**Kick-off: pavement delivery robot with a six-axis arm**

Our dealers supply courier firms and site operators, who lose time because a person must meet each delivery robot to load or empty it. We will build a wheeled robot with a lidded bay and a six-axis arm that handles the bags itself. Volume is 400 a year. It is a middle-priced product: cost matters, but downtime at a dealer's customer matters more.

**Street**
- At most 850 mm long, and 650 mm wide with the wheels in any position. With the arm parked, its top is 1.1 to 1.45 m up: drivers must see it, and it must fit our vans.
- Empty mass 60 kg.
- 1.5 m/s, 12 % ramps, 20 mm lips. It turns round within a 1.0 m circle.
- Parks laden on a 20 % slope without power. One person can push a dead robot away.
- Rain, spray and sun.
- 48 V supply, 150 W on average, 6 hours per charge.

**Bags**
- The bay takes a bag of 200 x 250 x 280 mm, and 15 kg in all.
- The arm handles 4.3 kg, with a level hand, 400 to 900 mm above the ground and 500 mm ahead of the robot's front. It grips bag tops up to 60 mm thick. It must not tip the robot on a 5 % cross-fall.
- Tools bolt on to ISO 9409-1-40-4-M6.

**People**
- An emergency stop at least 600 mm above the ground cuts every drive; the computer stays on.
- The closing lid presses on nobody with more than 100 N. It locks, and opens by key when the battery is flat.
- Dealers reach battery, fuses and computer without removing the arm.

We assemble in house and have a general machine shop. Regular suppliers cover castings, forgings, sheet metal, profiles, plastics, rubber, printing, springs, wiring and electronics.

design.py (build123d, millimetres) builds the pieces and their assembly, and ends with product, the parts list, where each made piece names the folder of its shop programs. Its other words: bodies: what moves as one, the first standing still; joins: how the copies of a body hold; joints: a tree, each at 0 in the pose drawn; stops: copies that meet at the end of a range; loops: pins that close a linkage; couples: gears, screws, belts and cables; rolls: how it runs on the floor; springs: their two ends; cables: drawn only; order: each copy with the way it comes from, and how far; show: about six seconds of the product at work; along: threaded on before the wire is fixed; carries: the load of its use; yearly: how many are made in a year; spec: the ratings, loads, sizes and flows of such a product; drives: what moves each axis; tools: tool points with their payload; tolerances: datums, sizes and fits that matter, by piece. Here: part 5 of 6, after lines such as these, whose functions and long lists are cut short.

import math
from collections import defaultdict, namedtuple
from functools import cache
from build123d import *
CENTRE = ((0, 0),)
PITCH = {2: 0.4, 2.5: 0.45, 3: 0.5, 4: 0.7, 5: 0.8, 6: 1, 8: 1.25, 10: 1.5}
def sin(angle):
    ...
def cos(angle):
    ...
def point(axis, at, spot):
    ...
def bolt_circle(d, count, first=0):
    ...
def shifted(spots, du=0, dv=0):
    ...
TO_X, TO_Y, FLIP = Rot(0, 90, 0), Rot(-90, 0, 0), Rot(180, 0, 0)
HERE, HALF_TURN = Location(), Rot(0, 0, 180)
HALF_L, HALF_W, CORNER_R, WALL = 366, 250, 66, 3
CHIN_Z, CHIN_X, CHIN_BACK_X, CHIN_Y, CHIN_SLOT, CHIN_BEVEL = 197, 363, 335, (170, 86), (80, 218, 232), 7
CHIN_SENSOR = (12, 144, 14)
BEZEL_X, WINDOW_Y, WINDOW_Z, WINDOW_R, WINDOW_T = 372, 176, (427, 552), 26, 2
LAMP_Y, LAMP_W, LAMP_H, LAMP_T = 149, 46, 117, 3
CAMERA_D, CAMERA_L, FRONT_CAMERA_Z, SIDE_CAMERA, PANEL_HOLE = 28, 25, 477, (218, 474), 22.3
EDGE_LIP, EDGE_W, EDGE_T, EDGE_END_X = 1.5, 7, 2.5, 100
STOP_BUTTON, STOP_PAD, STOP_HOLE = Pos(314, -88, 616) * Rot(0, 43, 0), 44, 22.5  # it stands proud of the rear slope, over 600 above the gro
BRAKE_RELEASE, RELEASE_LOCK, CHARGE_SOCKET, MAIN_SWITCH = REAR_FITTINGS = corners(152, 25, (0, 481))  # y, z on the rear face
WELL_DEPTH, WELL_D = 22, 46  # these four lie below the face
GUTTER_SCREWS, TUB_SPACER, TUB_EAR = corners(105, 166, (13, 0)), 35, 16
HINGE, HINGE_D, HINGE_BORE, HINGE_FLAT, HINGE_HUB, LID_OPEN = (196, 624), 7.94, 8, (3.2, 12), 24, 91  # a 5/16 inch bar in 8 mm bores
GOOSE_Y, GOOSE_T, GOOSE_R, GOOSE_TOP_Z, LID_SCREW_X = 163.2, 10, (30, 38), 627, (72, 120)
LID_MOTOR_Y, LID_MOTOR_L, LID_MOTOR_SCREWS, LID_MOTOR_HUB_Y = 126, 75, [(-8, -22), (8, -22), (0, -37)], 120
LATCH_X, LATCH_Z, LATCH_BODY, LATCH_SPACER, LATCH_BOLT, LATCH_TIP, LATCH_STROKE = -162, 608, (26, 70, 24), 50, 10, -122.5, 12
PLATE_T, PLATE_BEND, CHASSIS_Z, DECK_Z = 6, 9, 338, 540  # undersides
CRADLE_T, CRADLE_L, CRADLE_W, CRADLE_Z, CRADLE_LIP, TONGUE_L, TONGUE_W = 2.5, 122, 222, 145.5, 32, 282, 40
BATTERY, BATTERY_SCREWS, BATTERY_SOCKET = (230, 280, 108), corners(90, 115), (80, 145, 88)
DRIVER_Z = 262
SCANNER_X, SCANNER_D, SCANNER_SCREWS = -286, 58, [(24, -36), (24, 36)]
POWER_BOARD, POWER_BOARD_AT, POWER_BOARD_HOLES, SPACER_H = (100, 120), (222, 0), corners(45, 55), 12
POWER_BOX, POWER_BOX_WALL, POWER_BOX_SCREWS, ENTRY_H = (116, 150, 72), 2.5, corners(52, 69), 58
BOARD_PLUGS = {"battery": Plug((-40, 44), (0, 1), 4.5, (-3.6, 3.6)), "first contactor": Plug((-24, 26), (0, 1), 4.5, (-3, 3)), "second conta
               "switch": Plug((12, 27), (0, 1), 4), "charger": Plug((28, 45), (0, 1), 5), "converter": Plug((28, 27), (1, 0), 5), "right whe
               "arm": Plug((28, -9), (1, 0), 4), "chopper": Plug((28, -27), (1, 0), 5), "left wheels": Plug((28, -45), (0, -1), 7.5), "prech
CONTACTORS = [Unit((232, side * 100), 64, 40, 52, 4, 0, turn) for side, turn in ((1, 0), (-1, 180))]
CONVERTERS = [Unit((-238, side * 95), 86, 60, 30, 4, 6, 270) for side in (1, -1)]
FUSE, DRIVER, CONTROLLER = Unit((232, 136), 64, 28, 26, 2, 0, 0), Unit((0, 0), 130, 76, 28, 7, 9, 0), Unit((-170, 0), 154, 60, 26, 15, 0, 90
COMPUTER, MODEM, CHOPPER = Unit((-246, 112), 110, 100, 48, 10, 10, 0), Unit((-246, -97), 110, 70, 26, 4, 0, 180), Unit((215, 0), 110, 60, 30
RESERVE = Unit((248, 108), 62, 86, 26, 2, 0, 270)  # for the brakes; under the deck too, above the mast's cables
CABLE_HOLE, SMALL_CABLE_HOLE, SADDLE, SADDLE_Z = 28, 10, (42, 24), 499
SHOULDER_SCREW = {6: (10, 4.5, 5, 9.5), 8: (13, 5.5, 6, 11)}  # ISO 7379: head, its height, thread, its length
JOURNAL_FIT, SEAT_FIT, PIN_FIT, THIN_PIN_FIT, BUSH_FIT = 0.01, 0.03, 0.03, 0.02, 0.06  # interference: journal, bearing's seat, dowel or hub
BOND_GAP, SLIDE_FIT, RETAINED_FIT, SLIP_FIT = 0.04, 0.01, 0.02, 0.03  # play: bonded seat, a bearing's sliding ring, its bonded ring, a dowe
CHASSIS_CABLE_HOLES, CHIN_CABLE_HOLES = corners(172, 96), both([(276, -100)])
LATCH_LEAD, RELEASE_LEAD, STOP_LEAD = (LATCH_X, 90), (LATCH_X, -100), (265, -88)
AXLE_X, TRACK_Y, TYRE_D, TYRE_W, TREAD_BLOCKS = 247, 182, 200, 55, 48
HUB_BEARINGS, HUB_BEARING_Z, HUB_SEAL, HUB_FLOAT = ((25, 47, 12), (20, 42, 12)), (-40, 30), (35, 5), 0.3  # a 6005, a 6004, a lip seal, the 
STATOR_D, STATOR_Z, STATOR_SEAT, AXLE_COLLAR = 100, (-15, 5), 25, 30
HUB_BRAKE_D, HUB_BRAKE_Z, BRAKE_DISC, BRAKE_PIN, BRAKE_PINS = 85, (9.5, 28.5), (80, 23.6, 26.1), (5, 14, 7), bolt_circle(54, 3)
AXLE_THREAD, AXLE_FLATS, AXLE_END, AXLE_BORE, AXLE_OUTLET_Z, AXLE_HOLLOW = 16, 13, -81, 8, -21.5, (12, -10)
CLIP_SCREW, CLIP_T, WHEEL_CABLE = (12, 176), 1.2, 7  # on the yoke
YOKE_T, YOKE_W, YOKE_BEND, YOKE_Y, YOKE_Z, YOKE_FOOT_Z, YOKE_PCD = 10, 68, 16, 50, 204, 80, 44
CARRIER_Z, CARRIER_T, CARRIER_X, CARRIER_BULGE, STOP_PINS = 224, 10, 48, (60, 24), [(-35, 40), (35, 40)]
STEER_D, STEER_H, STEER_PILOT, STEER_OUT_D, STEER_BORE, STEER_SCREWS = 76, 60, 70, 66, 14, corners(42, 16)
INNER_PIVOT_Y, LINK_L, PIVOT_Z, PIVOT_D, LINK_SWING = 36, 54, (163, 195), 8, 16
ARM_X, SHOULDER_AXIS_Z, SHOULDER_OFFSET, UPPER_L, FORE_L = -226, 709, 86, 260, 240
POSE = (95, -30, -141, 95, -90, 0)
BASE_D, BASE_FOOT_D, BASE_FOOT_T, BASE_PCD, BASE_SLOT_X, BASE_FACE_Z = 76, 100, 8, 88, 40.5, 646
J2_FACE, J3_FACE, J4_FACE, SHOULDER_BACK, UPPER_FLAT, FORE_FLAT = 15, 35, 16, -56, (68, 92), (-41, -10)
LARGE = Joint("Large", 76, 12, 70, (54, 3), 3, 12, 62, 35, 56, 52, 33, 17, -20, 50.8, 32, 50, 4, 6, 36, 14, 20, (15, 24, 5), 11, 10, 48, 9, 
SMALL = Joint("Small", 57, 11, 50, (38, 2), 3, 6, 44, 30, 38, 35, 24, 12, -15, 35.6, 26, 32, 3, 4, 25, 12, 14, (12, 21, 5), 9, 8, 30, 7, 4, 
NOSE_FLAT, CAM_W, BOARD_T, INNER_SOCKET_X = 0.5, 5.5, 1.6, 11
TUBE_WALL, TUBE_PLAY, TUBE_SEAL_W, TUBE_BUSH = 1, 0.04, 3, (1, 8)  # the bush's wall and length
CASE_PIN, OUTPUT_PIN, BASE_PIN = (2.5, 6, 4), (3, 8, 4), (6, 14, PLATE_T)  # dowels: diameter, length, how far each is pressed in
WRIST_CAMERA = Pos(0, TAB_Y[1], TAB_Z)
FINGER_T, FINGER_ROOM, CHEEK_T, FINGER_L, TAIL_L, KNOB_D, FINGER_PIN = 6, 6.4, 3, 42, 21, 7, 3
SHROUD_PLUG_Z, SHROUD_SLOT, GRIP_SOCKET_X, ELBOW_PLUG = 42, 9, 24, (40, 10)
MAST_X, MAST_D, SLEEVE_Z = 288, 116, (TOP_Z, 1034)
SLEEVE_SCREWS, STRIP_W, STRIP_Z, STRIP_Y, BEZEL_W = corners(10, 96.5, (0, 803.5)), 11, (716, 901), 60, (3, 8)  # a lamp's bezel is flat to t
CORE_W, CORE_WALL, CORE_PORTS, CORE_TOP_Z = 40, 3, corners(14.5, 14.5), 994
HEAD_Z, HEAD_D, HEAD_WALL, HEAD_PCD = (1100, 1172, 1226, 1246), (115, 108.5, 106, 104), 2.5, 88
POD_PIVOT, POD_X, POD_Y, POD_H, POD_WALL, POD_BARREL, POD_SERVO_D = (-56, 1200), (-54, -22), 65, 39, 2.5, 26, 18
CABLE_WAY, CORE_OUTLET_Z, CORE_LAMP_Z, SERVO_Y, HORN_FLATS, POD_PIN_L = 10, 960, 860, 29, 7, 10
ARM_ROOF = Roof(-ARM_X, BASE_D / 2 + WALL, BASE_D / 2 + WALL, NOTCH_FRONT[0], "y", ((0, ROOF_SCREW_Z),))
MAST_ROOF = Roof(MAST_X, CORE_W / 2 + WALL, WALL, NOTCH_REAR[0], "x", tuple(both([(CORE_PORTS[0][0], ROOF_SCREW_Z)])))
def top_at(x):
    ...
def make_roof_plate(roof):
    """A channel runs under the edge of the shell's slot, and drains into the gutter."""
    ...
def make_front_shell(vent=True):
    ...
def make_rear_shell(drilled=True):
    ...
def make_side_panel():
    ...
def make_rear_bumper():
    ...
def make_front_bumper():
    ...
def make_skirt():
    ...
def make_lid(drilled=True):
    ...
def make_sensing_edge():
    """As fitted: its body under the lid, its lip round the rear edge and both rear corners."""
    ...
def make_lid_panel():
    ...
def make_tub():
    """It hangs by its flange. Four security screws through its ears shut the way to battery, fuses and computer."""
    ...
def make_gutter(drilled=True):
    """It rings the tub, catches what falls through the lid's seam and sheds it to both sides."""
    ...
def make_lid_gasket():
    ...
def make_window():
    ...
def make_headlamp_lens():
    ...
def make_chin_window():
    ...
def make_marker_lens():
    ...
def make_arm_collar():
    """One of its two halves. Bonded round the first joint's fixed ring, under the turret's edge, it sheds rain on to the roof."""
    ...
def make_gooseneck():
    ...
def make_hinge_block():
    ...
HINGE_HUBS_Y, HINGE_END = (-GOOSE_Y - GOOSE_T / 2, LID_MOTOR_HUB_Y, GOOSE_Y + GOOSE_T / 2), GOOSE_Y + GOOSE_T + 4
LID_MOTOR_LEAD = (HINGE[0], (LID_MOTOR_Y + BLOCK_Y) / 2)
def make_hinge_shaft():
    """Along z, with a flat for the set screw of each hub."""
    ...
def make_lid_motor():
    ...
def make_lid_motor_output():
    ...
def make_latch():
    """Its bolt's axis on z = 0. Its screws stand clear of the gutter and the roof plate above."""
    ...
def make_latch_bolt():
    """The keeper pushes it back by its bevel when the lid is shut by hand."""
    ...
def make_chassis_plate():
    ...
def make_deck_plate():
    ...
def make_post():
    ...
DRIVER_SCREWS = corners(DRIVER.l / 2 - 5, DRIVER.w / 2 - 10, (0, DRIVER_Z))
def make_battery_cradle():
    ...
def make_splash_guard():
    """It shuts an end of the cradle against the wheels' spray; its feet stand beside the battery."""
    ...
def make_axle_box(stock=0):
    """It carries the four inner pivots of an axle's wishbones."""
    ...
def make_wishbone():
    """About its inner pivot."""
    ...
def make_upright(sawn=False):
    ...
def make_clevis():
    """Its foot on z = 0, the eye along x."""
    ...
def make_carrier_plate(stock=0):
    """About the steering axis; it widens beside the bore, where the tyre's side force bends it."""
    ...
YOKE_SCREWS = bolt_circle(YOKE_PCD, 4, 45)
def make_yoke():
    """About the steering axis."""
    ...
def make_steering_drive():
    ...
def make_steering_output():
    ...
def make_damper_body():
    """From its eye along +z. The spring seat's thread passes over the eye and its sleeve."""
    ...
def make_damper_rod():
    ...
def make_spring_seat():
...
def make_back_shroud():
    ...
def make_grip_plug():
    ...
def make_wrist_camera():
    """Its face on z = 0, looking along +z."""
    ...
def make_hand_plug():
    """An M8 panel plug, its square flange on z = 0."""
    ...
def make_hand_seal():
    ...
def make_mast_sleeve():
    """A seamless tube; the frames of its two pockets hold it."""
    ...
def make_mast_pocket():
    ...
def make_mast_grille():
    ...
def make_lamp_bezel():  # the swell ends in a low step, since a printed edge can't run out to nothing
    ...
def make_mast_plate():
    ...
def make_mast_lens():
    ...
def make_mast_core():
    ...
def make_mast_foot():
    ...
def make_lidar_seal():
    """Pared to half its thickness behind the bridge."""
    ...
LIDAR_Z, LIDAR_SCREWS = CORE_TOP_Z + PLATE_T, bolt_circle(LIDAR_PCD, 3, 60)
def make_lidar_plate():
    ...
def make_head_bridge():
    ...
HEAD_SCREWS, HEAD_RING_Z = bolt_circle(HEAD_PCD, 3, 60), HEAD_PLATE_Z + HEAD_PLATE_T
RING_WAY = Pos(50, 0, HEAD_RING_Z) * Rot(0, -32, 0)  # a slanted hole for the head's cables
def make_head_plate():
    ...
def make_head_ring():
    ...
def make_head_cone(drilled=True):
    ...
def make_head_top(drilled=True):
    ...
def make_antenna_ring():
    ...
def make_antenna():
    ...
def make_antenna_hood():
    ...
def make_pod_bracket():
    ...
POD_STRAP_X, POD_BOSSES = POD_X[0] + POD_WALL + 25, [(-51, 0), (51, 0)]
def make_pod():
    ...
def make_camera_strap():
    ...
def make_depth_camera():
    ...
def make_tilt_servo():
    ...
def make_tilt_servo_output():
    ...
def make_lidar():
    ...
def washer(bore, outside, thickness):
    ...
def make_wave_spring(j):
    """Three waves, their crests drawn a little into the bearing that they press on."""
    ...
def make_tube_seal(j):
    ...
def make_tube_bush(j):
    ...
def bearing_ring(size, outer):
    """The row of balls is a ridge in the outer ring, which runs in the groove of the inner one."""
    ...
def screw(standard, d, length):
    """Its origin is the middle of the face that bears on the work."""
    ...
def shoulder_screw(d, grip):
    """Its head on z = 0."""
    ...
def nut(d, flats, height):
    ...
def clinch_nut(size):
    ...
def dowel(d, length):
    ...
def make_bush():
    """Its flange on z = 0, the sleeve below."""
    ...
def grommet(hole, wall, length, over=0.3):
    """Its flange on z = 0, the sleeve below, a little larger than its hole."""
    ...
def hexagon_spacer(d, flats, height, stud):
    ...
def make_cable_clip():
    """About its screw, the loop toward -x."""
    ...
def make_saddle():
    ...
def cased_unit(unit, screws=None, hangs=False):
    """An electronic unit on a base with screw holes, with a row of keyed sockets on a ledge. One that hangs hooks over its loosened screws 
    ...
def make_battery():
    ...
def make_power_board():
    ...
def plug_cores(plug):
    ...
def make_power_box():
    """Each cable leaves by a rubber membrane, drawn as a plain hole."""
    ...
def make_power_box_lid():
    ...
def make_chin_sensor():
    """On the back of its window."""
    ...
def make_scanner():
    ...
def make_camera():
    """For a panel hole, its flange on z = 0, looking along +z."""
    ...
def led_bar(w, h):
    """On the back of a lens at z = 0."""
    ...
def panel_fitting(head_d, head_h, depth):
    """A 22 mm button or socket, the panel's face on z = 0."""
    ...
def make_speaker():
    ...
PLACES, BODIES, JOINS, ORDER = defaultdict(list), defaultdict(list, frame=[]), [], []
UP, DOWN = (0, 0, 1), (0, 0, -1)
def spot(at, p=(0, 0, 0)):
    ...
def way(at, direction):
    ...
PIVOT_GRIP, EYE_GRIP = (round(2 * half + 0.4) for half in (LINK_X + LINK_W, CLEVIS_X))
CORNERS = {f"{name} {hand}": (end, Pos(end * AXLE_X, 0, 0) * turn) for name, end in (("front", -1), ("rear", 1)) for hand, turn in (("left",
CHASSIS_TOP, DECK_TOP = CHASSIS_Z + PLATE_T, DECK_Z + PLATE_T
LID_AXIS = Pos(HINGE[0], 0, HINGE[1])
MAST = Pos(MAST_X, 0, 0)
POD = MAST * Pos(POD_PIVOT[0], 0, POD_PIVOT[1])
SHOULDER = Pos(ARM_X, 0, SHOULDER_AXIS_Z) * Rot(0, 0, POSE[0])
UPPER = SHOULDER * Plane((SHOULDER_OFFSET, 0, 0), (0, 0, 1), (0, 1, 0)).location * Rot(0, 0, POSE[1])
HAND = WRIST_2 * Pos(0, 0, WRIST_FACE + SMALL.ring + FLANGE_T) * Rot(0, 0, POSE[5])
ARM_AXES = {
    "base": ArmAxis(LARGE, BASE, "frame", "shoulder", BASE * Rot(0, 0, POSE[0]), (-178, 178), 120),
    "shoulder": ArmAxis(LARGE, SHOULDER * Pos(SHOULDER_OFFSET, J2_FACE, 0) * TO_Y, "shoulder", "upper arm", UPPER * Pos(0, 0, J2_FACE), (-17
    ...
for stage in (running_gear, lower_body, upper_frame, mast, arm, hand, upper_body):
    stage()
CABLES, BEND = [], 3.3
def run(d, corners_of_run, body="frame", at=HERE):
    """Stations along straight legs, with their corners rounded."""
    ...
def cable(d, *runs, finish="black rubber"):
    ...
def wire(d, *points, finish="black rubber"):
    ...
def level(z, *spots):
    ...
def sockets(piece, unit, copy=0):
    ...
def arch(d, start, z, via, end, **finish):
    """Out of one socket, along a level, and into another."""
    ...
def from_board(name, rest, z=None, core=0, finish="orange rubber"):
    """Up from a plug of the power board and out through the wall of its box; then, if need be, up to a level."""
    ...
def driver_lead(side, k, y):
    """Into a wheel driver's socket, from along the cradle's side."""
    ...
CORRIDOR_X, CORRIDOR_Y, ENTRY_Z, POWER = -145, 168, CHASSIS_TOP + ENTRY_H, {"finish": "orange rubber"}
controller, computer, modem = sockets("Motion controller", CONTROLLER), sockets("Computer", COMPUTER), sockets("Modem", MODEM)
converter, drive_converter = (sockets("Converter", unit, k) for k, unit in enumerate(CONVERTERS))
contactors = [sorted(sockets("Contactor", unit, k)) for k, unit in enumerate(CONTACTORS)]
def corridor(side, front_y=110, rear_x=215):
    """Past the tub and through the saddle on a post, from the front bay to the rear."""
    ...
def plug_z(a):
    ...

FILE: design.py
def into_base(z, y):
    """Up the arm's base from a level, into the first joint's outer socket."""
    x, top = ARM_X - 27.4, BASE_FACE_Z + plug_z(ARM_AXES["base"])
    return [(x, y, z), (x, y, top), (ARM_X - 14, y, top)]


def power_cables():
    (hole_x, hole_y), fuse, chopper, core = CHASSIS_CABLE_HOLES[-1], sockets("Main fuse", FUSE), sockets("Brake chopper", CHOPPER), BOARD_PLUGS["battery"].d
    x, y, z = spot(PLACES["Battery"][0], BATTERY_SOCKET)
    to_battery = lambda at, side: [*level(313 - 3 * side, at, (CRADLE_L + 30, y), (x + 5 * side, y)), (x + 5 * side, y, z)]
    minus, plus = (POWER_BOARD_AT[0] + plug_cores(BOARD_PLUGS["battery"])[0][0], POWER_BOX[1] / 2 + BEND * core + 1), (hole_x + 6, hole_y + 4)
    wire(core, fuse[1], *level(ENTRY_Z + 16, fuse[1], plus), *to_battery(plus, 1), **POWER)
    from_board("battery", to_battery(minus, -1), finish="black rubber")
    from_board("battery", [*level(ENTRY_Z, (196, 124), fuse[0]), fuse[0]], core=1)
    for name, terminals in zip(("first contactor", "second contactor"), contactors):
        for k in range(2):
            from_board(name, [*level(ENTRY_Z, terminals[k]), terminals[k]], core=k)
    into = lambda y, z, x=285: level(z, (x, y), (HALF_L - WELL_DEPTH - 25, y))
    from_board("switch", [(285, MAIN_SWITCH[0], 467), *into(*MAIN_SWITCH)], 467)
    reserve = sockets("Brake reserve", RESERVE)
    wire(3, *reversed(into(MAIN_SWITCH[0], MAIN_SWITCH[1] - 6, 303)), *level(MAIN_SWITCH[1] - 6, reserve[1]), reserve[1], **POWER)
    wire(3, reserve[0], *level(496, reserve[0]), (303, 76, 490), *into(BRAKE_RELEASE[0], BRAKE_RELEASE[1] + 6, 303), **POWER)
    lead = [spot(STOP_BUTTON, (1.3, 0, -depth)) for depth in (70.6, 25)]
    from_board("precharge", [*level(458, lead[0]), *lead], 458, finish="black rubber")
    from_board("charger", into(*CHARGE_SOCKET), CHARGE_SOCKET[1])
    from_board("converter", [*level(482, *reversed(corridor(1)), converter[0]), converter[0]], 482)
    from_board("chopper", [*level(470, chopper[0]), chopper[0]], 470)
    arch(4, chopper[1], 492, reversed(corridor(-1)), drive_converter[3], **POWER)
    arch(4, drive_converter[1], 400, [], controller[1])
    arch(4, converter[1], 400, [], controller[13])
    for side, k, z, terminals in zip((1, -1), (12, 2), (488, 497), contactors):
        arch(3, controller[k], z, corridor(side, 104), terminals[2])
        lead = [spot(STOP_BUTTON, (0, 1.4 * side, -depth)) for depth in (25, 72)]
        wire(2.5, *lead, *level(470 + 6 * side, lead[1], terminals[3]), terminals[3])
    for side, name, can in ((-1, "left wheels", 0), (1, "right wheels", 14)):
        down = (hole_x - 5, side * hole_y)
        from_board(name, [(*down, 454), (*down, driver_lead(side, 4, 158)[0][2]), *driver_lead(side, 4, 158)], 454)
        down, lead = (hole_x - 1, side * (hole_y + 8)), driver_lead(side, 3, 151)
        wire(3, *level(BRAKE_RELEASE[1] + 2 * side, *reversed(into(*BRAKE_RELEASE)), *[(285, 60)] * (side > 0), down), (*down, lead[0][2]), *lead)
        down = (-hole_x, side * hole_y)
        wire(4, controller[can], *level(390, controller[can], down), (*down, driver_lead(side, 2, 158)[0][2]), *driver_lead(side, 2, 158))
    for end, hole, k in zip((1, -1), CHIN_CABLE_HOLES, (4, 6)):
        x, z, route = end * (CHIN_X - WALL - WINDOW_T - CHIN_SENSOR[0]), sum(CHIN_SLOT[1:]) / 2, level(501, controller[k], *corridor(-1, 98), hole) if end > 0 else level(412, controller[k], hole)
        wire(3, controller[k], *route, (*hole, 305), (end * 320, -60, 305), (end * 320, -60, z), (x, -60, z))


def wheel_cables():
    top, d, r = CARRIER_Z + CARRIER_T, WHEEL_CABLE, BEND * WHEEL_CABLE + 0.1
    for corner, (end, axle) in CORNERS.items():
        at, side = axle * Pos(0, TRACK_Y, 0), 1 if "right" in corner else -1
        back, over, hub = -YOKE_Y - YOKE_T - CLIP_T - d / 2, YOKE_Z + YOKE_T + d / 2 + 0.2, TYRE_D / 2
        on_yoke = [(0, AXLE_OUTLET_Z + 4, hub), (0, back - 2 * r, hub), (0, back - 2 * r, hub + 2 * r), (0, back, hub + 2 * r), (0, back, over - 16.5), (0, back + 16.5, over), (0, 0, over), (0, 0, top + 12)]
        x, y, _ = spot(at)
        cable(d, run(d, on_yoke, f"{corner} yoke", at), run(d, [(x, y, top + STEER_H - 5), (x, y, top + STEER_H + r), (x - end * 30, y, top + STEER_H + r)], f"{corner} carrier"),
              run(d, driver_lead(side, 6 if end > 0 else 0, 178)))
        leads = [[(-1.2, 22, AXLE_OUTLET_Z), (-7.3, 32, STATOR_Z[0] - 2), (-7.3, 36, STATOR_Z[0] - 2)], [(1.2, 24, AXLE_OUTLET_Z), (1.2, 24, HUB_BRAKE_Z[0])]]
        for lead in leads:
            cable(2, run(2, [(lead[0][0], 0, AXLE_OUTLET_Z), *lead], f"{corner} yoke", at * Pos(0, 0, hub) * TO_Y), finish="red rubber")
        plug = (x, y - side * 40, top + 50)
        cable(5, run(5, [plug, (x, plug[1] - side * 18, plug[2]), (x - end * 25, plug[1] - side * 18, plug[2])], f"{corner} carrier"), run(5, driver_lead(side, 5 if end > 0 else 1, 168)))

def deck_cables():
    def to_mast(start, z, side, k, front_y):
        foot = shifted(bolt_circle(12, 7), MAST_X)[k]
        return [start, *level(z, start, *corridor(side, front_y), foot), (*foot, CORE_LAMP_Z + 20)]

    def into_head(y):
        return [(MAST_X + 4, y, CORE_OUTLET_Z - 12), (MAST_X + 30, y, CORE_OUTLET_Z + 8), (MAST_X + 56, y, LIDAR_Z - 2), (MAST_X + 56, y, HEAD_RING_Z - 9.6), spot(MAST * RING_WAY, (0, y, 30))]

    ledge = computer[0][1]
    for k, eye in zip((3, 4, 0), PLACES["Camera"]):
        wire(4, computer[k], *level(spot(eye)[2], computer[k]), spot(eye, (0, 0, -80)), spot(eye, (0, 0, -CAMERA_L)))
    wire(4, computer[1], *level(440, computer[1], (SCANNER_X + 50, 0)), (SCANNER_X + 50, 0, CHASSIS_TOP + 6), (SCANNER_X + SCANNER_D / 2 + 1.5, 0, CHASSIS_TOP + 6))
    arch(4, computer[2], 500, [(-280, 0)], modem[3])
    arch(4, computer[5], 450, [], converter[2])
    arch(4, computer[6], 456, [], controller[8])
    wire(2, *to_mast(computer[7], 497, 1, 4, ledge), (MAST_X - 8, -4, CORE_OUTLET_Z), (MAST_X - 28, -4, CORE_OUTLET_Z), (MAST_X - 28, -4, CORE_TOP_Z - 21))
    cable(4, run(4, [*to_mast(computer[8], 502, 1, 0, ledge), *into_head(0), (MAST_X, 0, POD_PIVOT[1]), spot(POD)]), run(4, [(-16, 0, 0), (POD_STRAP_X, 0, 0)], "pod", POD))
    wire(5, *to_mast(computer[9], 507, 1, 3, ledge), (MAST_X - 3, 0, LIDAR_Z - 20), (MAST_X - 3, 0, LIDAR_Z))
    arch(3, modem[1], 424, [], converter[3])
    wire(2.5, *to_mast(modem[0], 509, -1, 6, -modem[0][1]), *into_head(-3.4), (MAST_X, -4, HEAD_Z[2] - 60), (MAST_X, -4, HEAD_Z[3]))
    wire(2, modem[2], *level(494, modem[2]), *into_base(494, -3.5))
    pod_x = MAST_X + POD_PIVOT[0] - 2.5
    wire(2.5, *to_mast(controller[5], 505, -1, 1, 92), *into_head(3.4), (MAST_X, 3.4, POD_PIVOT[1]), (pod_x, 3.4, POD_PIVOT[1]), (pod_x, SERVO_Y, POD_PIVOT[1]))
    arch(4, controller[11], 493, corridor(1, 98, HINGE[0]), (*LID_MOTOR_LEAD, HINGE[1] - LID_MOTOR_L))
    y, r, spoke = HINGE_HUBS_Y[-1], GOOSE_R[0] - 1.2, -6.2  # the sensing edge's lead is bonded along a gooseneck and its spoke, and flexes past the shaft's end
    on_lid = [(-27, y, top_at(HINGE[0] - 27) - WALL - EDGE_T - HINGE[1]), *((r * cos(a), y, r * sin(a)) for a in (182, 208, 234)), (spoke, y, -28), (spoke, y + 8, -10)]
    cable(1.5, run(1.5, on_lid, "lid", LID_AXIS), run(1.5, [(17, y + 12, -6), (34, y + 12, -25), (34, LID_MOTOR_LEAD[1], -25), (25, LID_MOTOR_LEAD[1], -25)], at=LID_AXIS))
    into_latch = lambda hole, z: [(*hole, z), (*hole, LATCH_Z), (LATCH_X, math.copysign(LATCH_BODY[1] / 2, hole[1]), LATCH_Z)]
    wire(3, controller[9], *level(470, controller[9]), *into_latch(LATCH_LEAD, 470))
    y, z = RELEASE_LOCK
    wire(5, *level(z, (HALF_L - WELL_DEPTH - 25, y), (290, y), *reversed(corridor(-1, rear_x=240)[1:])), *into_latch(RELEASE_LEAD, z))  # the release lock's Bowden cable
    for side, k, port in ((-1, 3, 5), (1, 10, 2)):
        led = lambda piece, x, up=0, out=0: next(spot(at * Pos(0, 0, -2.5 - out))[:2] + [spot(at)[2] + up] for at in PLACES[piece] if spot(at)[1] * side > 0 and spot(at)[0] * x > 0)
        wire(3, controller[k], *level(led("Headlamp LED", -1, -25)[2], controller[k], (-295, side * 40), (-310, side * LAMP_Y)), led("Headlamp LED", -1, -25))
        wire(3, led("Headlamp LED", -1, 20), led("Headlamp LED", -1, 20, 25), led("Marker LED", -1, 20, 20), led("Marker LED", -1, 20))
        wire(3, led("Marker LED", -1, -20), *level(led("Marker LED", -1, -20)[2], led("Marker LED", -1, 0, 35), led("Marker LED", 1, 0, 35)), led("Marker LED", 1, -20))
        foot = shifted(bolt_circle(12, 7), MAST_X)[port]
        wire(3, led("Marker LED", 1), *level(led("Marker LED", 1)[2], led("Marker LED", 1, 0, 110), foot), (*foot, CORE_LAMP_Z), (MAST_X, side * (STRIP_Y - LAMP_T - 3), CORE_LAMP_Z))


# The arm's loom: diameter, place toward the inside of its first bend and across, finish. It is about 4.5 wide, and lies loose in the tubes.
STRANDS = [(2.6, -1.3, 0, "black rubber"), (1.8, 0.7, -1, "orange rubber"), (1.8, 0.7, 1, "blue rubber")]


def arm_cables():
    def outer_plug(name, x):
        a = ARM_AXES[name]
        return [[a.holder, spot(a.at, (u, 0, plug_z(a))), way(a.at, (1, 0, 0))] for u in (x, -14)]

    def through(name):
        """From the inner socket of a driver through its joint's tube."""
        a, z = ARM_AXES[name], plug_z(ARM_AXES[name])
        return run(2.1, [(INNER_SOCKET_X, 0, z), (0, 0, z), (0, 0, z + 20)], a.holder, a.at) + [[a.output, spot(a.at, (0, 0, a.j.ring + 2)), way(a.at, UP)]]

    def reversed_run(stations):
        return [[body, p, [-v for v in direction]] for body, p, direction in reversed(stations)]

    def strands(name, stations):
        """The stations of each strand, beside a line that starts at a joint's driver."""
        inside, before, lines = Vector(way(ARM_AXES[name].at, UP)), Vector(stations[0][2]), [[] for _ in STRANDS]
        for body, p, direction in stations:
            ahead = Vector(direction)
            inside, before = (inside - (before + ahead) * inside.dot(ahead) / (1 + before.dot(ahead))).normalized(), ahead
            for line, (_, u, v, _) in zip(lines, STRANDS):
                line.append([body, spot(HERE, Vector(p) + inside * u + ahead.cross(inside) * v), direction])
        return lines

    def loom(*parts):
        for (d, _, _, finish), *runs in zip(STRANDS, *parts):
            cable(d, *runs, finish=finish)

    from_board("arm", [*level(487, *reversed(corridor(-1, 30))), *into_base(487, 0)], 487)
    wire(2, controller[7], *level(430, controller[7]), *into_base(430, 3.5))
    y, z = J2_FACE + plug_z(ARM_AXES["shoulder"]), sum(UPPER_FLAT) / 2
    loom(strands("base", through("base") + run(3, [(0, 0, TURRET_FOOT + 10), (0, 0, -22), (24, y + 14, -16), (46, y, 0), (SHOULDER_OFFSET - 14, y, 0)], "shoulder", SHOULDER)))
    ends = [strands(name, through(name) + run(3, [(x, 0, 58), (x, 0, z), (x + reach, 0, z)], "upper arm", UPPER)) for name, x, reach in (("shoulder", 0, 40), ("elbow", UPPER_L, -40))]
    loom(ends[0], [reversed_run(ends[1][k]) for k in (0, 2, 1)])
    loom(strands("elbow", reversed_run(outer_plug("elbow", -40)) + outer_plug("wrist pitch", -40)))
    loom(strands("wrist pitch", through("wrist pitch") + outer_plug("wrist yaw", -21)))
    loom(strands("wrist yaw", through("wrist yaw") + outer_plug("tool roll", -21)))
    loom(strands("tool roll", through("tool roll") + run(3, [(0, 0, -2), (0, 0, SOCKET_Z), (SOCKET_X - 8, 0, SOCKET_Z)], "hand", HAND)))
    tip, (x, y), z, (side, *eye) = SOCKET_X + SOCKET_TIP, ELBOW_PLUG, SOCKET_Z + 1.5, spot(WRIST_CAMERA, (13, 0, -4.5))
    cable(3, run(3, [(tip, 0, z), (tip + 11, 0, z), (tip + 11, y + 12, z), (x, y + 12, SHROUD_PLUG_Z), (x, y, SHROUD_PLUG_Z)], "hand", HAND))
    cable(2, run(2, [*level(SOCKET_Z - 2.5, (tip, 0), (tip + 8, 0), (tip + 8, 25)), (side + 10, *eye), (side, *eye)], "hand", HAND))
    for a in ARM_AXES.values():
        s, brake_x = stack(a.j), a.j.rim_d / 2 - 2
        # The motor's leads are potted in their hole, which is not drawn
        cable(2, run(2, [(*lead_hole(a.j), s.motor_end), (*lead_hole(a.j), s.board)], a.holder, a.at), finish="red rubber")
        cable(1.5, run(1.5, [(brake_x, 0, s.wall_end - a.j.brake + 0.5), (brake_x, 0, s.board)], a.holder, a.at))


for harness in (power_cables, wheel_cables, deck_cables, arm_cables):
    harness()


def placed(piece, shape):
    return [at * shape for at in PLACES[piece]]


if __name__ == "__main__":
    assembly = Compound(children=[
        *placed("Front shell", make_front_shell()),  # Front shell
        *placed("Rear shell", make_rear_shell()),  # Rear shell
        *placed("Side panel", make_side_panel()),  # Side panel
        *placed("Front bumper", make_front_bumper()),  # Front bumper
        *placed("Rear bumper", make_rear_bumper()),  # Rear bumper
        *placed("Skirt", make_skirt()),  # Skirt
        *placed("Lid", make_lid()),  # Lid
        *placed("Lid panel", make_lid_panel()),  # Lid panel
        *placed("Tub", make_tub()),  # Tub
        *placed("Gutter", make_gutter()),  # Gutter
        *placed("Front window", make_window()),  # Front window
        *placed("Headlamp lens", make_headlamp_lens()),  # Headlamp lens
        *placed("Chin window", make_chin_window()),  # Chin window
        *placed("Marker lens", make_marker_lens()),  # Marker lens
        *placed("Arm collar", make_arm_collar()),  # Arm collar
        *placed("Arm roof plate", make_roof_plate(ARM_ROOF)),  # Arm roof plate
        *placed("Mast roof plate", make_roof_plate(MAST_ROOF)),  # Mast roof plate
        *placed("Gooseneck", make_gooseneck()),  # Gooseneck
        *placed("Hinge block", make_hinge_block()),  # Hinge block
        *placed("Hinge shaft", make_hinge_shaft()),  # Hinge shaft
        *placed("Chassis plate", make_chassis_plate()),  # Chassis plate
        *placed("Deck plate", make_deck_plate()),  # Deck plate
        *placed("Post", make_post()),  # Post
        *placed("Battery cradle", make_battery_cradle()),  # Battery cradle
        *placed("Splash guard", make_splash_guard()),  # Splash guard
        *placed("Axle box", make_axle_box()),  # Axle box
        *placed("Power board", make_power_board()),  # Power board
        *placed("Wishbone", make_wishbone()),  # Wishbone
        *placed("Upright", make_upright()),  # Upright
        *placed("Clevis", make_clevis()),  # Clevis
        *placed("Carrier plate", make_carrier_plate()),  # Carrier plate
        *placed("Yoke", make_yoke()),  # Yoke
        *placed("Spring seat", make_spring_seat()),  # Spring seat
        *placed("Spring", make_spring()),  # Spring
        *placed("Rim", make_rim()),  # Rim
        *placed("Hub cap", make_hub_cap()),  # Hub cap
        *placed("Hub cover", make_hub_cover()),  # Hub cover
        *placed("Axle", make_axle()),  # Axle
        *placed("Large motor case", make_motor_case(LARGE)),  # Large motor case
        *placed("Large bearing plate", make_bearing_plate(LARGE)),  # Large bearing plate
        *placed("Large rotor shaft", make_rotor_shaft(LARGE)),  # Large rotor shaft
        *placed("Large cable tube", make_cable_tube(LARGE)),  # Large cable tube
        *placed("Large joint ring", make_joint_ring(LARGE)),  # Large joint ring
        *placed("Small motor case", make_motor_case(SMALL)),  # Small motor case
        *placed("Small bearing plate", make_bearing_plate(SMALL)),  # Small bearing plate
        *placed("Small rotor shaft", make_rotor_shaft(SMALL)),  # Small rotor shaft
        *placed("Small cable tube", make_cable_tube(SMALL)),  # Small cable tube
        *placed("Small joint ring", make_joint_ring(SMALL)),  # Small joint ring
        *placed("Arm base", make_arm_base()),  # Arm base
        *placed("Shoulder", make_shoulder()),  # Shoulder
        *placed("Upper arm", make_upper_arm()),  # Upper arm
        *placed("Forearm", make_forearm()),  # Forearm
        *placed("First wrist", make_wrist(FIRST_WRIST)),  # First wrist
        *placed("Second wrist", make_wrist(SECOND_WRIST)),  # Second wrist
        *placed("Turret cap", make_turret_cap()),  # Turret cap
        *placed("Shoulder cover", make_shoulder_cover()),  # Shoulder cover
        *placed("Upper arm cover", make_upper_cover()),  # Upper arm cover
        *placed("Forearm cover", make_fore_cover()),  # Forearm cover
        *placed("First wrist cover", make_wrist_cover(FIRST_WRIST)),  # First wrist cover
        *placed("Second wrist cover", make_wrist_cover(SECOND_WRIST)),  # Second wrist cover
        *placed("Tool flange", make_tool_flange()),  # Tool flange
        *placed("Camera bracket", make_camera_bracket()),  # Camera bracket
        *placed("Hand collar", make_hand_collar()),  # Hand collar
        *placed("Cheek", make_cheek()),  # Cheek
        *placed("Finger crank", make_finger_crank()),  # Finger crank
        *placed("Finger link", make_finger_link()),  # Finger link
        *placed("Crosshead", make_crosshead()),  # Crosshead
        *placed("Jaw", make_jaw()),  # Jaw
        *placed("Jaw pad", make_jaw_pad()),  # Jaw pad
        *placed("Front shroud", make_front_shroud()),  # Front shroud
        *placed("Back shroud", make_back_shroud()),  # Back shroud
        *placed("Mast sleeve", make_mast_sleeve()),  # Mast sleeve
        *placed("Mast pocket", make_mast_pocket()),  # Mast pocket
        *placed("Mast grille", make_mast_grille()),  # Mast grille
        *placed("Lamp bezel", make_lamp_bezel()),  # Lamp bezel
        *placed("Mast plate", make_mast_plate()),  # Mast plate
        *placed("Mast lens", make_mast_lens()),  # Mast lens
        *placed("Mast core", make_mast_core()),  # Mast core
        *placed("Mast foot", make_mast_foot()),  # Mast foot
        *placed("Lidar plate", make_lidar_plate()),  # Lidar plate
        *placed("Head bridge", make_head_bridge()),  # Head bridge
        *placed("Head plate", make_head_plate()),  # Head plate
        *placed("Head ring", make_head_ring()),  # Head ring
        *placed("Head cone", make_head_cone()),  # Head cone
        *placed("Head top", make_head_top()),  # Head top
        *placed("Antenna ring", make_antenna_ring()),  # Antenna ring
        *placed("Antenna hood", make_antenna_hood()),  # Antenna hood
        *placed("Pod bracket", make_pod_bracket()),  # Pod bracket
        *placed("Camera pod", make_pod()),  # Camera pod
        *placed("Camera strap", make_camera_strap()),  # Camera strap
        *placed("Tyre", make_tyre()),  # Tyre
        *placed("Lid gasket", make_lid_gasket()),  # Lid gasket
        *placed("Sensing edge", make_sensing_edge()),  # Sensing edge
        *placed("Hub stator", make_hub_stator()),  # Hub stator
        *placed("Hub rotor", make_hub_magnets()),  # Hub rotor
        *placed("Hub brake", make_hub_brake()),  # Hub brake
        *placed("Hub brake disc", make_hub_brake_disc()),  # Hub brake disc
        *placed("Hub seal", washer(HUB_BEARINGS[0][0] - 0.4, HUB_SEAL[0] + 0.2, HUB_SEAL[1])),  # Hub seal
        *placed("Bearing 6004 inner", bearing_ring(HUB_BEARINGS[1], False)),  # Bearing 6004 inner
        *placed("Bearing 6004 outer", bearing_ring(HUB_BEARINGS[1], True)),  # Bearing 6004 outer
        *placed("Bearing 6005 inner", bearing_ring(HUB_BEARINGS[0], False)),  # Bearing 6005 inner
        *placed("Bearing 6005 outer", bearing_ring(HUB_BEARINGS[0], True)),  # Bearing 6005 outer
        *placed("Bearing 6802 inner", bearing_ring(LARGE.bearing, False)),  # Bearing 6802 inner
        *placed("Bearing 6802 outer", bearing_ring(LARGE.bearing, True)),  # Bearing 6802 outer
        *placed("Bearing 6801 inner", bearing_ring(SMALL.bearing, False)),  # Bearing 6801 inner
        *placed("Bearing 6801 outer", bearing_ring(SMALL.bearing, True)),  # Bearing 6801 outer
        *placed("Axle washer", washer(17, 30, 3)),  # Axle washer
        *placed("Axle nut", nut(AXLE_THREAD, 24, 14.8)),  # Axle nut
        *placed("Axle cable seal", grommet(AXLE_BORE, (AXLE_BORE - WHEEL_CABLE) / 2, 8)),  # Axle cable seal
        *placed("Key", make_key()),  # Key
        *placed("Cable clip", make_cable_clip()),  # Cable clip
        *placed("Cable saddle", make_saddle()),  # Cable saddle
        *placed("Latch", make_latch()),  # Latch
        *placed("Latch bolt", make_latch_bolt()),  # Latch bolt
        *placed("Latch spacer", hexagon_spacer(4, 7, LATCH_SPACER, 6)),  # Latch spacer
        *placed("Tub spacer", hexagon_spacer(4, 8, TUB_SPACER, 9)),  # Tub spacer
        *placed("Cheek spacer", washer(3.2, 6, FINGER_ROOM)),  # Cheek spacer
        *placed("Steering drive", make_steering_drive()),  # Steering drive
        *placed("Steering output", make_steering_output()),  # Steering output
        *placed("Stop pin", dowel(8, 24)),  # Stop pin
        *placed("Bush", make_bush()),  # Bush
        *placed("Pivot bolt", shoulder_screw(PIVOT_D, PIVOT_GRIP)),  # Pivot bolt
        *placed("Eye bolt", shoulder_screw(PIVOT_D, EYE_GRIP)),  # Eye bolt
        *placed("Grommet", grommet(CABLE_HOLE, 2, PLATE_T + 0.5)),  # Grommet
        *placed("Small grommet", grommet(SMALL_CABLE_HOLE, 2, PLATE_T + 0.5)),  # Small grommet
        *placed("Lock nut M6", nut(6, 10, 7)),  # Lock nut M6
        *placed("Clinch nut M6", clinch_nut(6)),  # Clinch nut M6
        *placed("Clinch nut M4", clinch_nut(4)),  # Clinch nut M4
        *placed("Nut M3", nut(3, 5.5, 2.4)),  # Nut M3
        *placed("Damper body", make_damper_body()),  # Damper body
        *placed("Damper rod", make_damper_rod()),  # Damper rod
        *placed("Battery", make_battery()),  # Battery
        *placed("Wheel driver", cased_unit(DRIVER, tuple(shifted(DRIVER_SCREWS, 0, -DRIVER_Z)))),  # Wheel driver
        *placed("Contactor", cased_unit(CONTACTORS[0])),  # Contactor
        *placed("Main fuse", cased_unit(FUSE)),  # Main fuse
        *placed("Converter", cased_unit(CONVERTERS[0])),  # Converter
        *placed("Brake chopper", cased_unit(CHOPPER)),  # Brake chopper
        *placed("Brake reserve", cased_unit(RESERVE)),  # Brake reserve
        *placed("Motion controller", cased_unit(CONTROLLER)),  # Motion controller
        *placed("Computer", cased_unit(COMPUTER, hangs=True)),  # Computer
        *placed("Modem", cased_unit(MODEM, hangs=True)),  # Modem
        *placed("Spacer", hexagon_spacer(3, 5.5, SPACER_H, 8)),  # Spacer
        *placed("Power box", make_power_box()),  # Power box
        *placed("Power box lid", make_power_box_lid()),  # Power box lid
        *placed("Scanner", make_scanner()),  # Scanner
        *placed("Chin sensor", make_chin_sensor()),  # Chin sensor
        *placed("Camera", make_camera()),  # Camera
        *placed("Headlamp LED", led_bar(84, 18)),  # Headlamp LED
        *placed("Marker LED", led_bar(52, 8)),  # Marker LED
        *placed("Mast LED", led_bar(8, 170)),  # Mast LED
        *placed("Stop button", panel_fitting(40, 22, 25)),  # Stop button
        *placed("Release lock", panel_fitting(24, 8, 25)),  # Release lock
        *placed("Brake release", panel_fitting(24, 8, 25)),  # Brake release
        *placed("Main switch", panel_fitting(24, 8, 25)),  # Main switch
        *placed("Charging socket", panel_fitting(27, 12, 25)),  # Charging socket
        *placed("Panel nut", nut(22, 27, 4)),  # Panel nut
        *placed("Lid motor", make_lid_motor()),  # Lid motor
        *placed("Lid motor output", make_lid_motor_output()),  # Lid motor output
        *placed("Dowel 3x12", dowel(3, 12)),  # Dowel 3x12
        *placed("Dowel 2.5x6", dowel(*CASE_PIN[:2])),  # Dowel 2.5x6
        *placed("Dowel 3x8", dowel(*OUTPUT_PIN[:2])),  # Dowel 3x8
        *placed("Dowel 3x16", dowel(3, 16)),  # Dowel 3x16
        *placed("Dowel 5x14", dowel(*BRAKE_PIN[:2])),  # Dowel 5x14
        *placed("Dowel 6x14", dowel(6, 14)),  # Dowel 6x14
        *placed("Speaker", make_speaker()),  # Speaker
        *placed("Lidar", make_lidar()),  # Lidar
        *placed("Lidar seal", make_lidar_seal()),  # Lidar seal
        *placed("Antenna", make_antenna()),  # Antenna
        *placed("Depth camera", make_depth_camera()),  # Depth camera
        *placed("Tilt servo", make_tilt_servo()),  # Tilt servo
        *placed("Tilt servo output", make_tilt_servo_output()),  # Tilt servo output
        *placed("Pod pivot screw", shoulder_screw(6, POD_PIN_L)),  # Pod pivot screw
        *placed("Wrist camera", make_wrist_camera()),  # Wrist camera
        *placed("Hand plug", make_hand_plug()),  # Hand plug
        *placed("Hand seal", make_hand_seal()),  # Hand seal
        *placed("Grip actuator", make_grip_actuator()),  # Grip actuator
        *placed("Grip rod", make_grip_rod()),  # Grip rod
        *placed("Grip plug", make_grip_plug()),  # Grip plug
        *placed("Large stator", make_joint_stator(LARGE)),  # Large stator
        *placed("Large rotor", make_joint_rotor(LARGE)),  # Large rotor
        *placed("Large brake", make_joint_brake(LARGE)),  # Large brake
        *placed("Large brake disc", make_joint_brake_disc(LARGE)),  # Large brake disc
        *placed("Large brake hub", make_joint_brake_hub(LARGE)),  # Large brake hub
        *placed("Large tube seal", make_tube_seal(LARGE)),  # Large tube seal
        *placed("Large tube bush", make_tube_bush(LARGE)),  # Large tube bush
        *placed("Large wave spring", make_wave_spring(LARGE)),  # Large wave spring
        *placed("Large reducer", make_reducer(LARGE)),  # Large reducer
        *placed("Large flexspline", make_flexspline(LARGE)),  # Large flexspline
        *placed("Large wave generator", make_wave_generator(LARGE)),  # Large wave generator
        *placed("Large motor encoder ring", washer(LARGE.bearing[0] + BOND_GAP, LARGE.bearing[0] + 12, 1.8)),  # Large motor encoder ring
        *placed("Large output encoder ring", washer(LARGE.tube_d + BOND_GAP, LARGE.tube_d + 8, 1.8)),  # Large output encoder ring
        *placed("Large joint driver", make_joint_driver(LARGE)),  # Large joint driver
        *placed("Small stator", make_joint_stator(SMALL)),  # Small stator
        *placed("Small rotor", make_joint_rotor(SMALL)),  # Small rotor
        *placed("Small brake", make_joint_brake(SMALL)),  # Small brake
        *placed("Small brake disc", make_joint_brake_disc(SMALL)),  # Small brake disc
        *placed("Small brake hub", make_joint_brake_hub(SMALL)),  # Small brake hub
        *placed("Small tube seal", make_tube_seal(SMALL)),  # Small tube seal
        *placed("Small tube bush", make_tube_bush(SMALL)),  # Small tube bush
        *placed("Small wave spring", make_wave_spring(SMALL)),  # Small wave spring
        *placed("Small reducer", make_reducer(SMALL)),  # Small reducer

        *placed("Small flexspline", make_flexspline(SMALL)),  # Small flexspline
        *placed("Small wave generator", make_wave_generator(SMALL)),  # Small wave generator
        *placed("Small motor encoder ring", washer(SMALL.bearing[0] + BOND_GAP, SMALL.bearing[0] + 9, 1.8)),  # Small motor encoder ring
        *placed("Small output encoder ring", washer(SMALL.tube_d + BOND_GAP, SMALL.tube_d + 8, 1.8)),  # Small output encoder ring
        *placed("Small joint driver", make_joint_driver(SMALL)),  # Small joint driver
        *placed("Countersunk screw M3x8", screw("ISO10642", 3, 8)),  # Countersunk screw M3x8
        *placed("Countersunk screw M4x16", screw("ISO10642", 4, 16)),  # Countersunk screw M4x16
        *placed("Countersunk screw M5x16", screw("ISO10642", 5, 16)),  # Countersunk screw M5x16
        *placed("Countersunk screw M6x20", screw("ISO10642", 6, 20)),  # Countersunk screw M6x20
        *placed("Set screw M5x8", screw("ISO4026", 5, 8)),  # Set screw M5x8
        *placed("Cap screw M2x5", screw("ISO4762", 2, 5)),  # Cap screw M2x5
        *placed("Cap screw M2.5x8", screw("ISO4762", 2.5, 8)),  # Cap screw M2.5x8
        *placed("Cap screw M3x10", screw("ISO4762", 3, 10)),  # Cap screw M3x10
        *placed("Cap screw M3x12", screw("ISO4762", 3, 12)),  # Cap screw M3x12
        *placed("Cap screw M3x16", screw("ISO4762", 3, 16)),  # Cap screw M3x16
        *placed("Cap screw M3x30", screw("ISO4762", 3, 30)),  # Cap screw M3x30
        *placed("Cap screw M3x35", screw("ISO4762", 3, 35)),  # Cap screw M3x35
        *placed("Cap screw M4x8", screw("ISO4762", 4, 8)),  # Cap screw M4x8
        *placed("Cap screw M4x10", screw("ISO4762", 4, 10)),  # Cap screw M4x10
        *placed("Cap screw M4x12", screw("ISO4762", 4, 12)),  # Cap screw M4x12
        *placed("Cap screw M4x14", screw("ISO4762", 4, 14)),  # Cap screw M4x14
        *placed("Cap screw M5x12", screw("ISO4762", 5, 12)),  # Cap screw M5x12
        *placed("Cap screw M5x16", screw("ISO4762", 5, 16)),  # Cap screw M5x16
        *placed("Cap screw M5x20", screw("ISO4762", 5, 20)),  # Cap screw M5x20
        *placed("Cap screw M6x16", screw("ISO4762", 6, 16)),  # Cap screw M6x16
        *placed("Cap screw M6x20", screw("ISO4762", 6, 20)),  # Cap screw M6x20
        *placed("Cap screw M6x25", screw("ISO4762", 6, 25)),  # Cap screw M6x25
        *placed("Cap screw M8x20", screw("ISO4762", 8, 20)),  # Cap screw M8x20
        *placed("Button screw M3x6", screw("ISO7380", 3, 6)),  # Button screw M3x6
        *placed("Button screw M3x8", screw("ISO7380", 3, 8)),  # Button screw M3x8
        *placed("Button screw M4x10", screw("ISO7380", 4, 10)),  # Button screw M4x10
        *placed("Button screw M4x12", screw("ISO7380", 4, 12)),  # Button screw M4x12
        *placed("Button screw M5x12", screw("ISO7380", 5, 12)),  # Button screw M5x12
        *placed("Button screw M5x16", screw("ISO7380", 5, 16)),  # Button screw M5x16
        *placed("Button screw M6x12", screw("ISO7380", 6, 12)),  # Button screw M6x12
        *placed("Button screw M6x16", screw("ISO7380", 6, 16)),  # Button screw M6x16
        *placed("Button screw M6x25", screw("ISO7380", 6, 25)),  # Button screw M6x25
        *placed("Tapping screw 2.9x9.5", screw("TAPPING", 2.9, 9.5)),  # Tapping screw 2.9x9.5
        *placed("Tapping screw 2.9x22", screw("TAPPING", 2.9, 22)),  # Tapping screw 2.9x22
        *placed("Tapping screw 3.9x19", screw("TAPPING", 3.9, 19)),  # Tapping screw 3.9x19
        *placed("Security screw M4x10", screw("ISO7380", 4, 10)),  # Security screw M4x10
    ])

WHITE, GREY, DARK, OPAL = "#ecedea plastic", "#767b7d plastic", "#26282a plastic", "#cfd0dc plastic"
WHITE_COAT, GREY_COAT, DARK_COAT, BLACK, ANODISED, BARE = "#ecedea paint", "#767b7d paint", "#26282a paint", "black paint", "black anodised", "aluminium"
HUB_MOTOR = "gearless outer-rotor hub motor kit 100 x 20, 48 V 150 W, 18 slots, 20 magnets, with Hall sensors and encoder"
HUB_BRAKE = "spring-applied parking brake 85 x 19, 6 N m on two faces, 48 V"
STEERING = "steering actuator 48 V 100 W, planetary 36:1, hollow shaft with cable slot, with crossed roller bearing, absolute encoder and CAN driver, IP65"
DAMPER = "oil damper with bump rubber, 105 mm between eyes"
LID_MOTOR = "self-locking worm gear motor 12 V 4 N m, hollow shaft, with 6 N m slip clutch and encoder, IP65"
LATCH = "solenoid bolt actuator 12 V 12 W, stroke 12, bevelled bolt shot by its spring, with position switch and pull release, IP65"
TILT_SERVO = "servo gear motor 18 mm, 12 V, with encoder"
GRIPPER = "folded linear servo actuator 17 x 38 x 40, 24 V 7 W, 300 N, stroke 19, self-locking screw, with encoder, CAN, rod wiper and M5 socket, IP67"
LARGE_BRAKE, SMALL_BRAKE = "spring-applied brake 0.6 N m, 48 V, with square hub", "spring-applied brake 0.18 N m, 48 V, with square hub"
LARGE_MOTOR, SMALL_MOTOR = "frameless motor 52 x 17, 0.65 N m, 48 V 170 W", "frameless motor 35 x 12, 0.18 N m, 48 V 60 W"
LARGE_REDUCER = "high-torque strain wave reducer size 20, 120:1, circular spline 70, 64 N m permitted mean torque, 113 peak, with lip seal and crossed roller bearing for 91 N m of tilt"
SMALL_REDUCER = "high-torque strain wave reducer size 14, 100:1, circular spline 50, 14 N m permitted mean torque, 36 peak, with lip seal and crossed roller bearing for 41 N m of tilt"


def made(folder, material, finish, **more):
    return {"folder": folder, "material": material, "finish": finish, **more}


def bought(name, grams, finish, **more):
    return {"bought": name, "grams": grams, "finish": finish, **more}


def threads(d, spots, start, length, male=False, pitch=None, axis="z"):
    return [{"male": male, "d": d, "pitch": pitch or PITCH[d], "from": point(axis, start, p), "to": point(axis, start + length, p)} for p in spots]


def steered(angle):
    """The wheels turned across each other, for parking."""
    return {f"{corner} steering": angle * end * (1 if "right" in corner else -1) for corner, (end, _) in CORNERS.items()}


def arm_pose(base, shoulder, elbow, yaw, roll=0):
    return {name: angle - now for name, angle, now in zip(ARM_AXES, (base, shoulder, elbow, -90 - shoulder - elbow, yaw, roll), POSE)}


def fits(size, *features):
    """Round faces about the z axis, each a diameter and a height."""
    return {"features": [{"at": [d / 2 * cos(100), d / 2 * sin(100), z], "size": size, "ra": 0.8} for d, z in features]}


def cartridge_fits(j):
    s, journal, race = stack(j), j.bearing[0] + JOURNAL_FIT, j.bearing[1] + SLIDE_FIT
    journals, bush_seat = fits("js6", (journal, s.plate + 2), (journal, s.wall - 2)), fits("H7", (j.tube_d + 2 * TUBE_BUSH[0], s.shaft_end + 2))
    return {f"{j.name} rotor shaft": {"features": journals["features"] + bush_seat["features"]}, f"{j.name} cable tube": fits("js7", (j.tube_d - TUBE_PLAY, s.shaft_end + 2)),
            f"{j.name} bearing plate": fits("JS7", (j.bearing[1] + RETAINED_FIT, s.plate + 2)), f"{j.name} motor case": fits("JS7", (race, s.wall - 2))}


PANEL_THREAD = threads(22, CENTRE, 0, -12, True, 1)

product = {
    "name": "Pavement delivery robot with six-axis arm",
    "yearly": 400,
    "pieces": {
        "Front shell": made("front_shell", "ASA", WHITE),
        "Rear shell": made("rear_shell", "ASA", WHITE),
        "Side panel": made("side_panel", "ASA", WHITE),
        "Front bumper": made("front_bumper", "ASA", WHITE),
        "Rear bumper": made("rear_bumper", "ASA", WHITE),
        "Skirt": made("skirt", "ASA", WHITE),
        "Lid": made("lid", "ASA", WHITE),
        "Lid panel": made("lid_panel", "ASA", GREY),
        "Tub": made("tub", "ABS", "#9aa0a3 plastic"),
        "Gutter": made("gutter", "ABS", "#9aa0a3 plastic"),
        "Front window": made("front_window", "acrylic", "#17130f plastic"),
        "Headlamp lens": made("headlamp_lens", "acrylic", OPAL),
        "Chin window": made("chin_window", "acrylic", "#8f9492 plastic"),
        "Marker lens": made("marker_lens", "PC", OPAL),
        "Arm collar": made("arm_collar", "PA12", WHITE_COAT),
        "Arm roof plate": made("arm_roof_plate", "PA12", WHITE_COAT),
        "Mast roof plate": made("mast_roof_plate", "PA12", WHITE_COAT),
        "Gooseneck": made("gooseneck", "aluminium 5052-H32", BARE),
        "Hinge block": made("hinge_block", "aluminium 5052-H32", BARE),
        "Hinge shaft": made("hinge_shaft", "stainless steel 303", "stainless steel"),
        "Chassis plate": made("chassis_plate", "aluminium 5052-H32", BLACK),
        "Deck plate": made("deck_plate", "aluminium 5052-H32", BARE),
        "Post": made("post", "aluminium 6061-T6", BARE),
        "Battery cradle": made("battery_cradle", "aluminium 5052-H32", BLACK),
        "Splash guard": made("splash_guard", "aluminium 5052-H32", BLACK),
        "Axle box": made("axle_box", "aluminium 6061-T6", ANODISED),
        "Power board": made("power_board", "FR4", "green plastic"),
        "Wishbone": made("wishbone", "aluminium 6061-T6", ANODISED),
        "Upright": made("upright", "aluminium 6061-T6", ANODISED),
        "Clevis": made("clevis", "aluminium 6061-T6", ANODISED),
        "Carrier plate": made("carrier_plate", "aluminium 6061-T6", BLACK),
        "Yoke": made("yoke", "aluminium 5052-H32", BLACK),
        "Spring seat": made("spring_seat", "aluminium 6061-T6", BARE),
        "Spring": made("spring", "spring steel", BLACK),
        "Rim": made("rim", "aluminium 6061-T6", BARE),
        "Hub cap": made("hub_cap", "aluminium 6061-T6", ANODISED),
        "Hub cover": made("hub_cover", "aluminium 6061-T6", BARE),
        "Axle": made("axle", "stainless steel 303", "stainless steel", threads=threads(AXLE_THREAD, CENTRE, AXLE_END, -YOKE_Y - 3 - AXLE_END, True, 1.5)),
        "Large motor case": made("large_motor_case", "aluminium 6061-T6", BARE),
        "Large bearing plate": made("large_bearing_plate", "aluminium 6061-T6", BARE),
        "Large rotor shaft": made("large_rotor_shaft", "stainless steel 303", "stainless steel"),
        "Large cable tube": made("large_cable_tube", "stainless steel 304", "stainless steel"),
        "Large joint ring": made("large_joint_ring", "aluminium 6061-T6", ANODISED),
        "Small motor case": made("small_motor_case", "aluminium 6061-T6", BARE),
        "Small bearing plate": made("small_bearing_plate", "aluminium 6061-T6", BARE),
        "Small rotor shaft": made("small_rotor_shaft", "stainless steel 303", "stainless steel"),
        "Small cable tube": made("small_cable_tube", "stainless steel 304", "stainless steel"),
        "Small joint ring": made("small_joint_ring", "aluminium 6061-T6", ANODISED),
        "Arm base": made("arm_base", "aluminium A356", WHITE_COAT),
        "Shoulder": made("shoulder", "aluminium A356", WHITE_COAT),  # A356-T6, heat treated by the foundry before machining
        "Upper arm": made("upper_arm", "aluminium A356", WHITE_COAT),  # A356-T6, heat treated by the foundry before machining
        "Forearm": made("forearm", "aluminium A356", WHITE_COAT),
        "First wrist": made("first_wrist", "aluminium A356", WHITE_COAT),
        "Second wrist": made("second_wrist", "aluminium A356", WHITE_COAT),
        "Turret cap": made("turret_cap", "PA12", GREY_COAT),
        "Shoulder cover": made("shoulder_cover", "PA12", GREY_COAT),
        "Upper arm cover": made("upper_arm_cover", "ASA", GREY),
        "Forearm cover": made("forearm_cover", "ASA", GREY),
        "First wrist cover": made("first_wrist_cover", "PA12", DARK_COAT),
        "Second wrist cover": made("second_wrist_cover", "PA12", DARK_COAT),
        "Tool flange": made("tool_flange", "aluminium 6061-T6", ANODISED),
        "Camera bracket": made("camera_bracket", "aluminium 5052-H32", BARE),
        "Hand collar": made("hand_collar", "aluminium 6061-T6", BARE),
        "Cheek": made("cheek", "aluminium 5052-H32", ANODISED),
        "Finger crank": made("finger_crank", "aluminium 6061-T6", ANODISED),
        "Finger link": made("finger_link", "aluminium 6061-T6", ANODISED),
        "Crosshead": made("crosshead", "phosphor bronze", "bronze"),
        "Jaw": made("jaw", "aluminium 6061-T6", ANODISED),
        "Jaw pad": made("jaw_pad", "rubber NBR", "black rubber"),
        "Front shroud": made("front_shroud", "PA12", WHITE_COAT),
        "Back shroud": made("back_shroud", "PA12", WHITE_COAT),
        "Mast sleeve": made("mast_sleeve", "ABS", WHITE_COAT),
        "Mast pocket": made("mast_pocket", "ASA", WHITE),
        "Mast grille": made("mast_grille", "PA12", WHITE_COAT),
        "Lamp bezel": made("lamp_bezel", "PA12", WHITE_COAT),
        "Mast plate": made("mast_plate", "aluminium 5052-H32", "#dedcd5 paint"),
        "Mast lens": made("mast_lens", "acrylic", OPAL),
        "Mast core": made("mast_core", "aluminium 6063-T6", BARE),
        "Mast foot": made("mast_foot", "aluminium 5052-H32", BARE),
        "Lidar plate": made("lidar_plate", "aluminium 6061-T6", ANODISED),
        "Head bridge": made("head_bridge", "aluminium 6063-T6", ANODISED),
        "Head plate": made("head_plate", "aluminium 7075-T6", BARE),
        "Head ring": made("head_ring", "aluminium 6061-T6", ANODISED),
        "Head cone": made("head_cone", "ASA", WHITE),
        "Head top": made("head_top", "ASA", WHITE),
        "Antenna ring": made("antenna_ring", "aluminium 6061-T6", BARE),
        "Antenna hood": made("antenna_hood", "PA12", WHITE_COAT),
        "Pod bracket": made("pod_bracket", "PA12", WHITE_COAT),
        "Camera pod": made("camera_pod", "PA12", WHITE_COAT),
        "Camera strap": made("camera_strap", "aluminium 5052-H32", BARE),
        "Tyre": bought("solid rubber tyre 200 x 55", 950, "black rubber", material="rubber NR"),
        "Lid gasket": bought("self-adhesive semi-closed EPDM foam gasket 8 x 5, 5 kPa at 30 % squeeze, closed frame", 5, "black foam", material="foam"),
        "Sensing edge": bought("self-adhesive anti-pinch sensing edge with lip, 620 long, switches at 10 N, with end resistor and lead, IP67", 22, "black rubber", material="rubber EPDM"),
        "Hub stator": bought(HUB_MOTOR, 610, "copper"),
        "Hub rotor": bought(HUB_MOTOR, 305, "steel"),
        "Hub brake": bought(HUB_BRAKE, 570, "blackened steel"),
        "Hub brake disc": bought(HUB_BRAKE, 50, "steel"),
        "Hub seal": bought("radial lip seal 25 x 35 x 5 NBR", 5, "black rubber", material="rubber NBR"),
        "Bearing 6004 inner": bought("BEARING 6004 2RS C3", 22, "steel"),
        "Bearing 6004 outer": bought("BEARING 6004 2RS C3", 47, "steel"),
        "Bearing 6005 inner": bought("BEARING 6005 2RS C3", 26, "steel"),
        "Bearing 6005 outer": bought("BEARING 6005 2RS C3", 54, "steel"),
        "Bearing 6802 inner": {"bought": "BEARING 6802 2RS"},
        "Bearing 6802 outer": {"bought": "BEARING 6802 2RS"},
        "Bearing 6801 inner": {"bought": "BEARING 6801 2RS"},
        "Bearing 6801 outer": {"bought": "BEARING 6801 2RS"},
        "Axle washer": {"bought": "ISO7089 M16"},
        "Axle nut": {"bought": "ISO4032 M16x1.5 with locking patch"},
        "Axle cable seal": bought("push-in rubber seal for a 7 mm cable in an 8 mm bore", 0.3, "black rubber", material="rubber EPDM"),
        "Key": bought("parallel key DIN 6885 A 8 x 7 x 32", 13, "steel"),
        "Cable clip": bought("nylon P-clip for a 7 mm cable", 0.8, "black plastic", material="PA6"),
        "Cable saddle": bought("self-adhesive wire saddle 42 x 24", 4, "black plastic", material="PA6"),
        "Latch": bought(LATCH, 130, "steel"),
        "Latch bolt": bought(LATCH, 22, "stainless steel"),
        "Latch spacer": bought("hexagon spacer M4 x 50, male and female", 16, "stainless steel", threads=threads(4, CENTRE, 0, -6, True) + threads(4, CENTRE, LATCH_SPACER, -7)),
        "Tub spacer": bought("hexagon spacer M4 x 35, male and female", 14, "stainless steel", threads=threads(4, CENTRE, 0, -9, True) + threads(4, CENTRE, TUB_SPACER, -7)),
        "Security screw M4x10": {"bought": "ISO7380 M4x10 with a pin in its socket and locking patch"},
        "Cheek spacer": bought("round spacer 3.2 x 6 x 6.4", 0.4, "aluminium"),
        "Steering drive": bought(STEERING, 780, BLACK),
        "Steering output": bought(STEERING, 220, "steel", threads=threads(6, YOKE_SCREWS, YOKE_Z + YOKE_T, 13)),
        "Stop pin": {"bought": "ISO2338 8x24"},
        "Bush": bought("flanged polymer plain bush 8 x 10 x 10", 1, "#555a5c plastic", material="acetal (POM)"),
        "Pivot bolt": bought("stainless shoulder screw 8 x 120, M6 end", 55, "stainless steel", threads=threads(6, CENTRE, -PIVOT_GRIP, -SHOULDER_SCREW[PIVOT_D][3], True)),
        "Eye bolt": bought("stainless shoulder screw 8 x 30, M6 end", 19, "stainless steel", threads=threads(6, CENTRE, -EYE_GRIP, -SHOULDER_SCREW[PIVOT_D][3], True)),
        "Grommet": bought("push-in rubber grommet for a 28 mm hole", 2, "black rubber", material="rubber EPDM"),
        "Small grommet": bought("push-in rubber grommet for a 10 mm hole", 0.3, "black rubber", material="rubber EPDM"),
        "Lock nut M6": {"bought": "ISO7040 M6"},
        "Clinch nut M6": {"bought": "CLINCH M6"},
        "Clinch nut M4": {"bought": "CLINCH M4"},
        "Nut M3": {"bought": "ISO4032 M3"},
        "Damper body": bought(DAMPER, 45, BLACK, threads=threads(18, CENTRE, 13, 11, True, 1)),
        "Damper rod": bought(DAMPER, 35, "steel"),
        "Battery": bought("lithium-ion battery 48 V 25 Ah, 1200 Wh, IP67, with protection board, thermistor, a 40 A fuse inside and a sealed socket", 7500, DARK, threads=threads(6, BATTERY_SCREWS, 0, 12)),
        "Wheel driver": bought("two-channel hub motor driver 48 V 2 x 15 A, CAN, with two brake outputs that pulse down to half voltage to hold, a brake release input and two fused outlets for steering, IP65", 330, BLACK),
        "Contactor": bought("sealed DC contactor 100 V 50 A, 12 V coil, with mirror contact", 150, DARK),
        "Main fuse": bought("bolt-down fuse 58 V 30 A in sealed holder", 45, DARK),
        "Converter": bought("DC-DC converter 48 V to 12 V 10 A, IP65", 230, BARE),
        "Brake chopper": bought("brake chopper 58 V with its resistor, 150 W on a plate and 1 kW for a second, with a through outlet, IP65", 190, BARE),
        "Brake reserve": bought("reserve battery 11 V 10 Wh, lithium-ion, with charger, blocking diode and a step-up converter that starts on load and gives 48 V 1.6 A for a second, then 24 V 0.8 A, IP65", 190, DARK),
        "Motion controller": bought("motion controller 12 V with inertial unit, two CAN buses, three bridges on a supply input of their own, lamp, sensor and coil outputs, a monitored input for a sensing edge and watchdog, IP65", 160, DARK),
        "Computer": bought("fanless embedded computer 12 V 40 W, IP65", 800, BLACK),
        "Modem": bought("mobile router with RTK receiver 12 V 6 W, IP65", 220, DARK),
        "Spacer": bought("hexagon spacer M3 x 12, male and female", 2, "brass", threads=threads(3, CENTRE, 0, -8, True) + threads(3, CENTRE, SPACER_H, -7)),
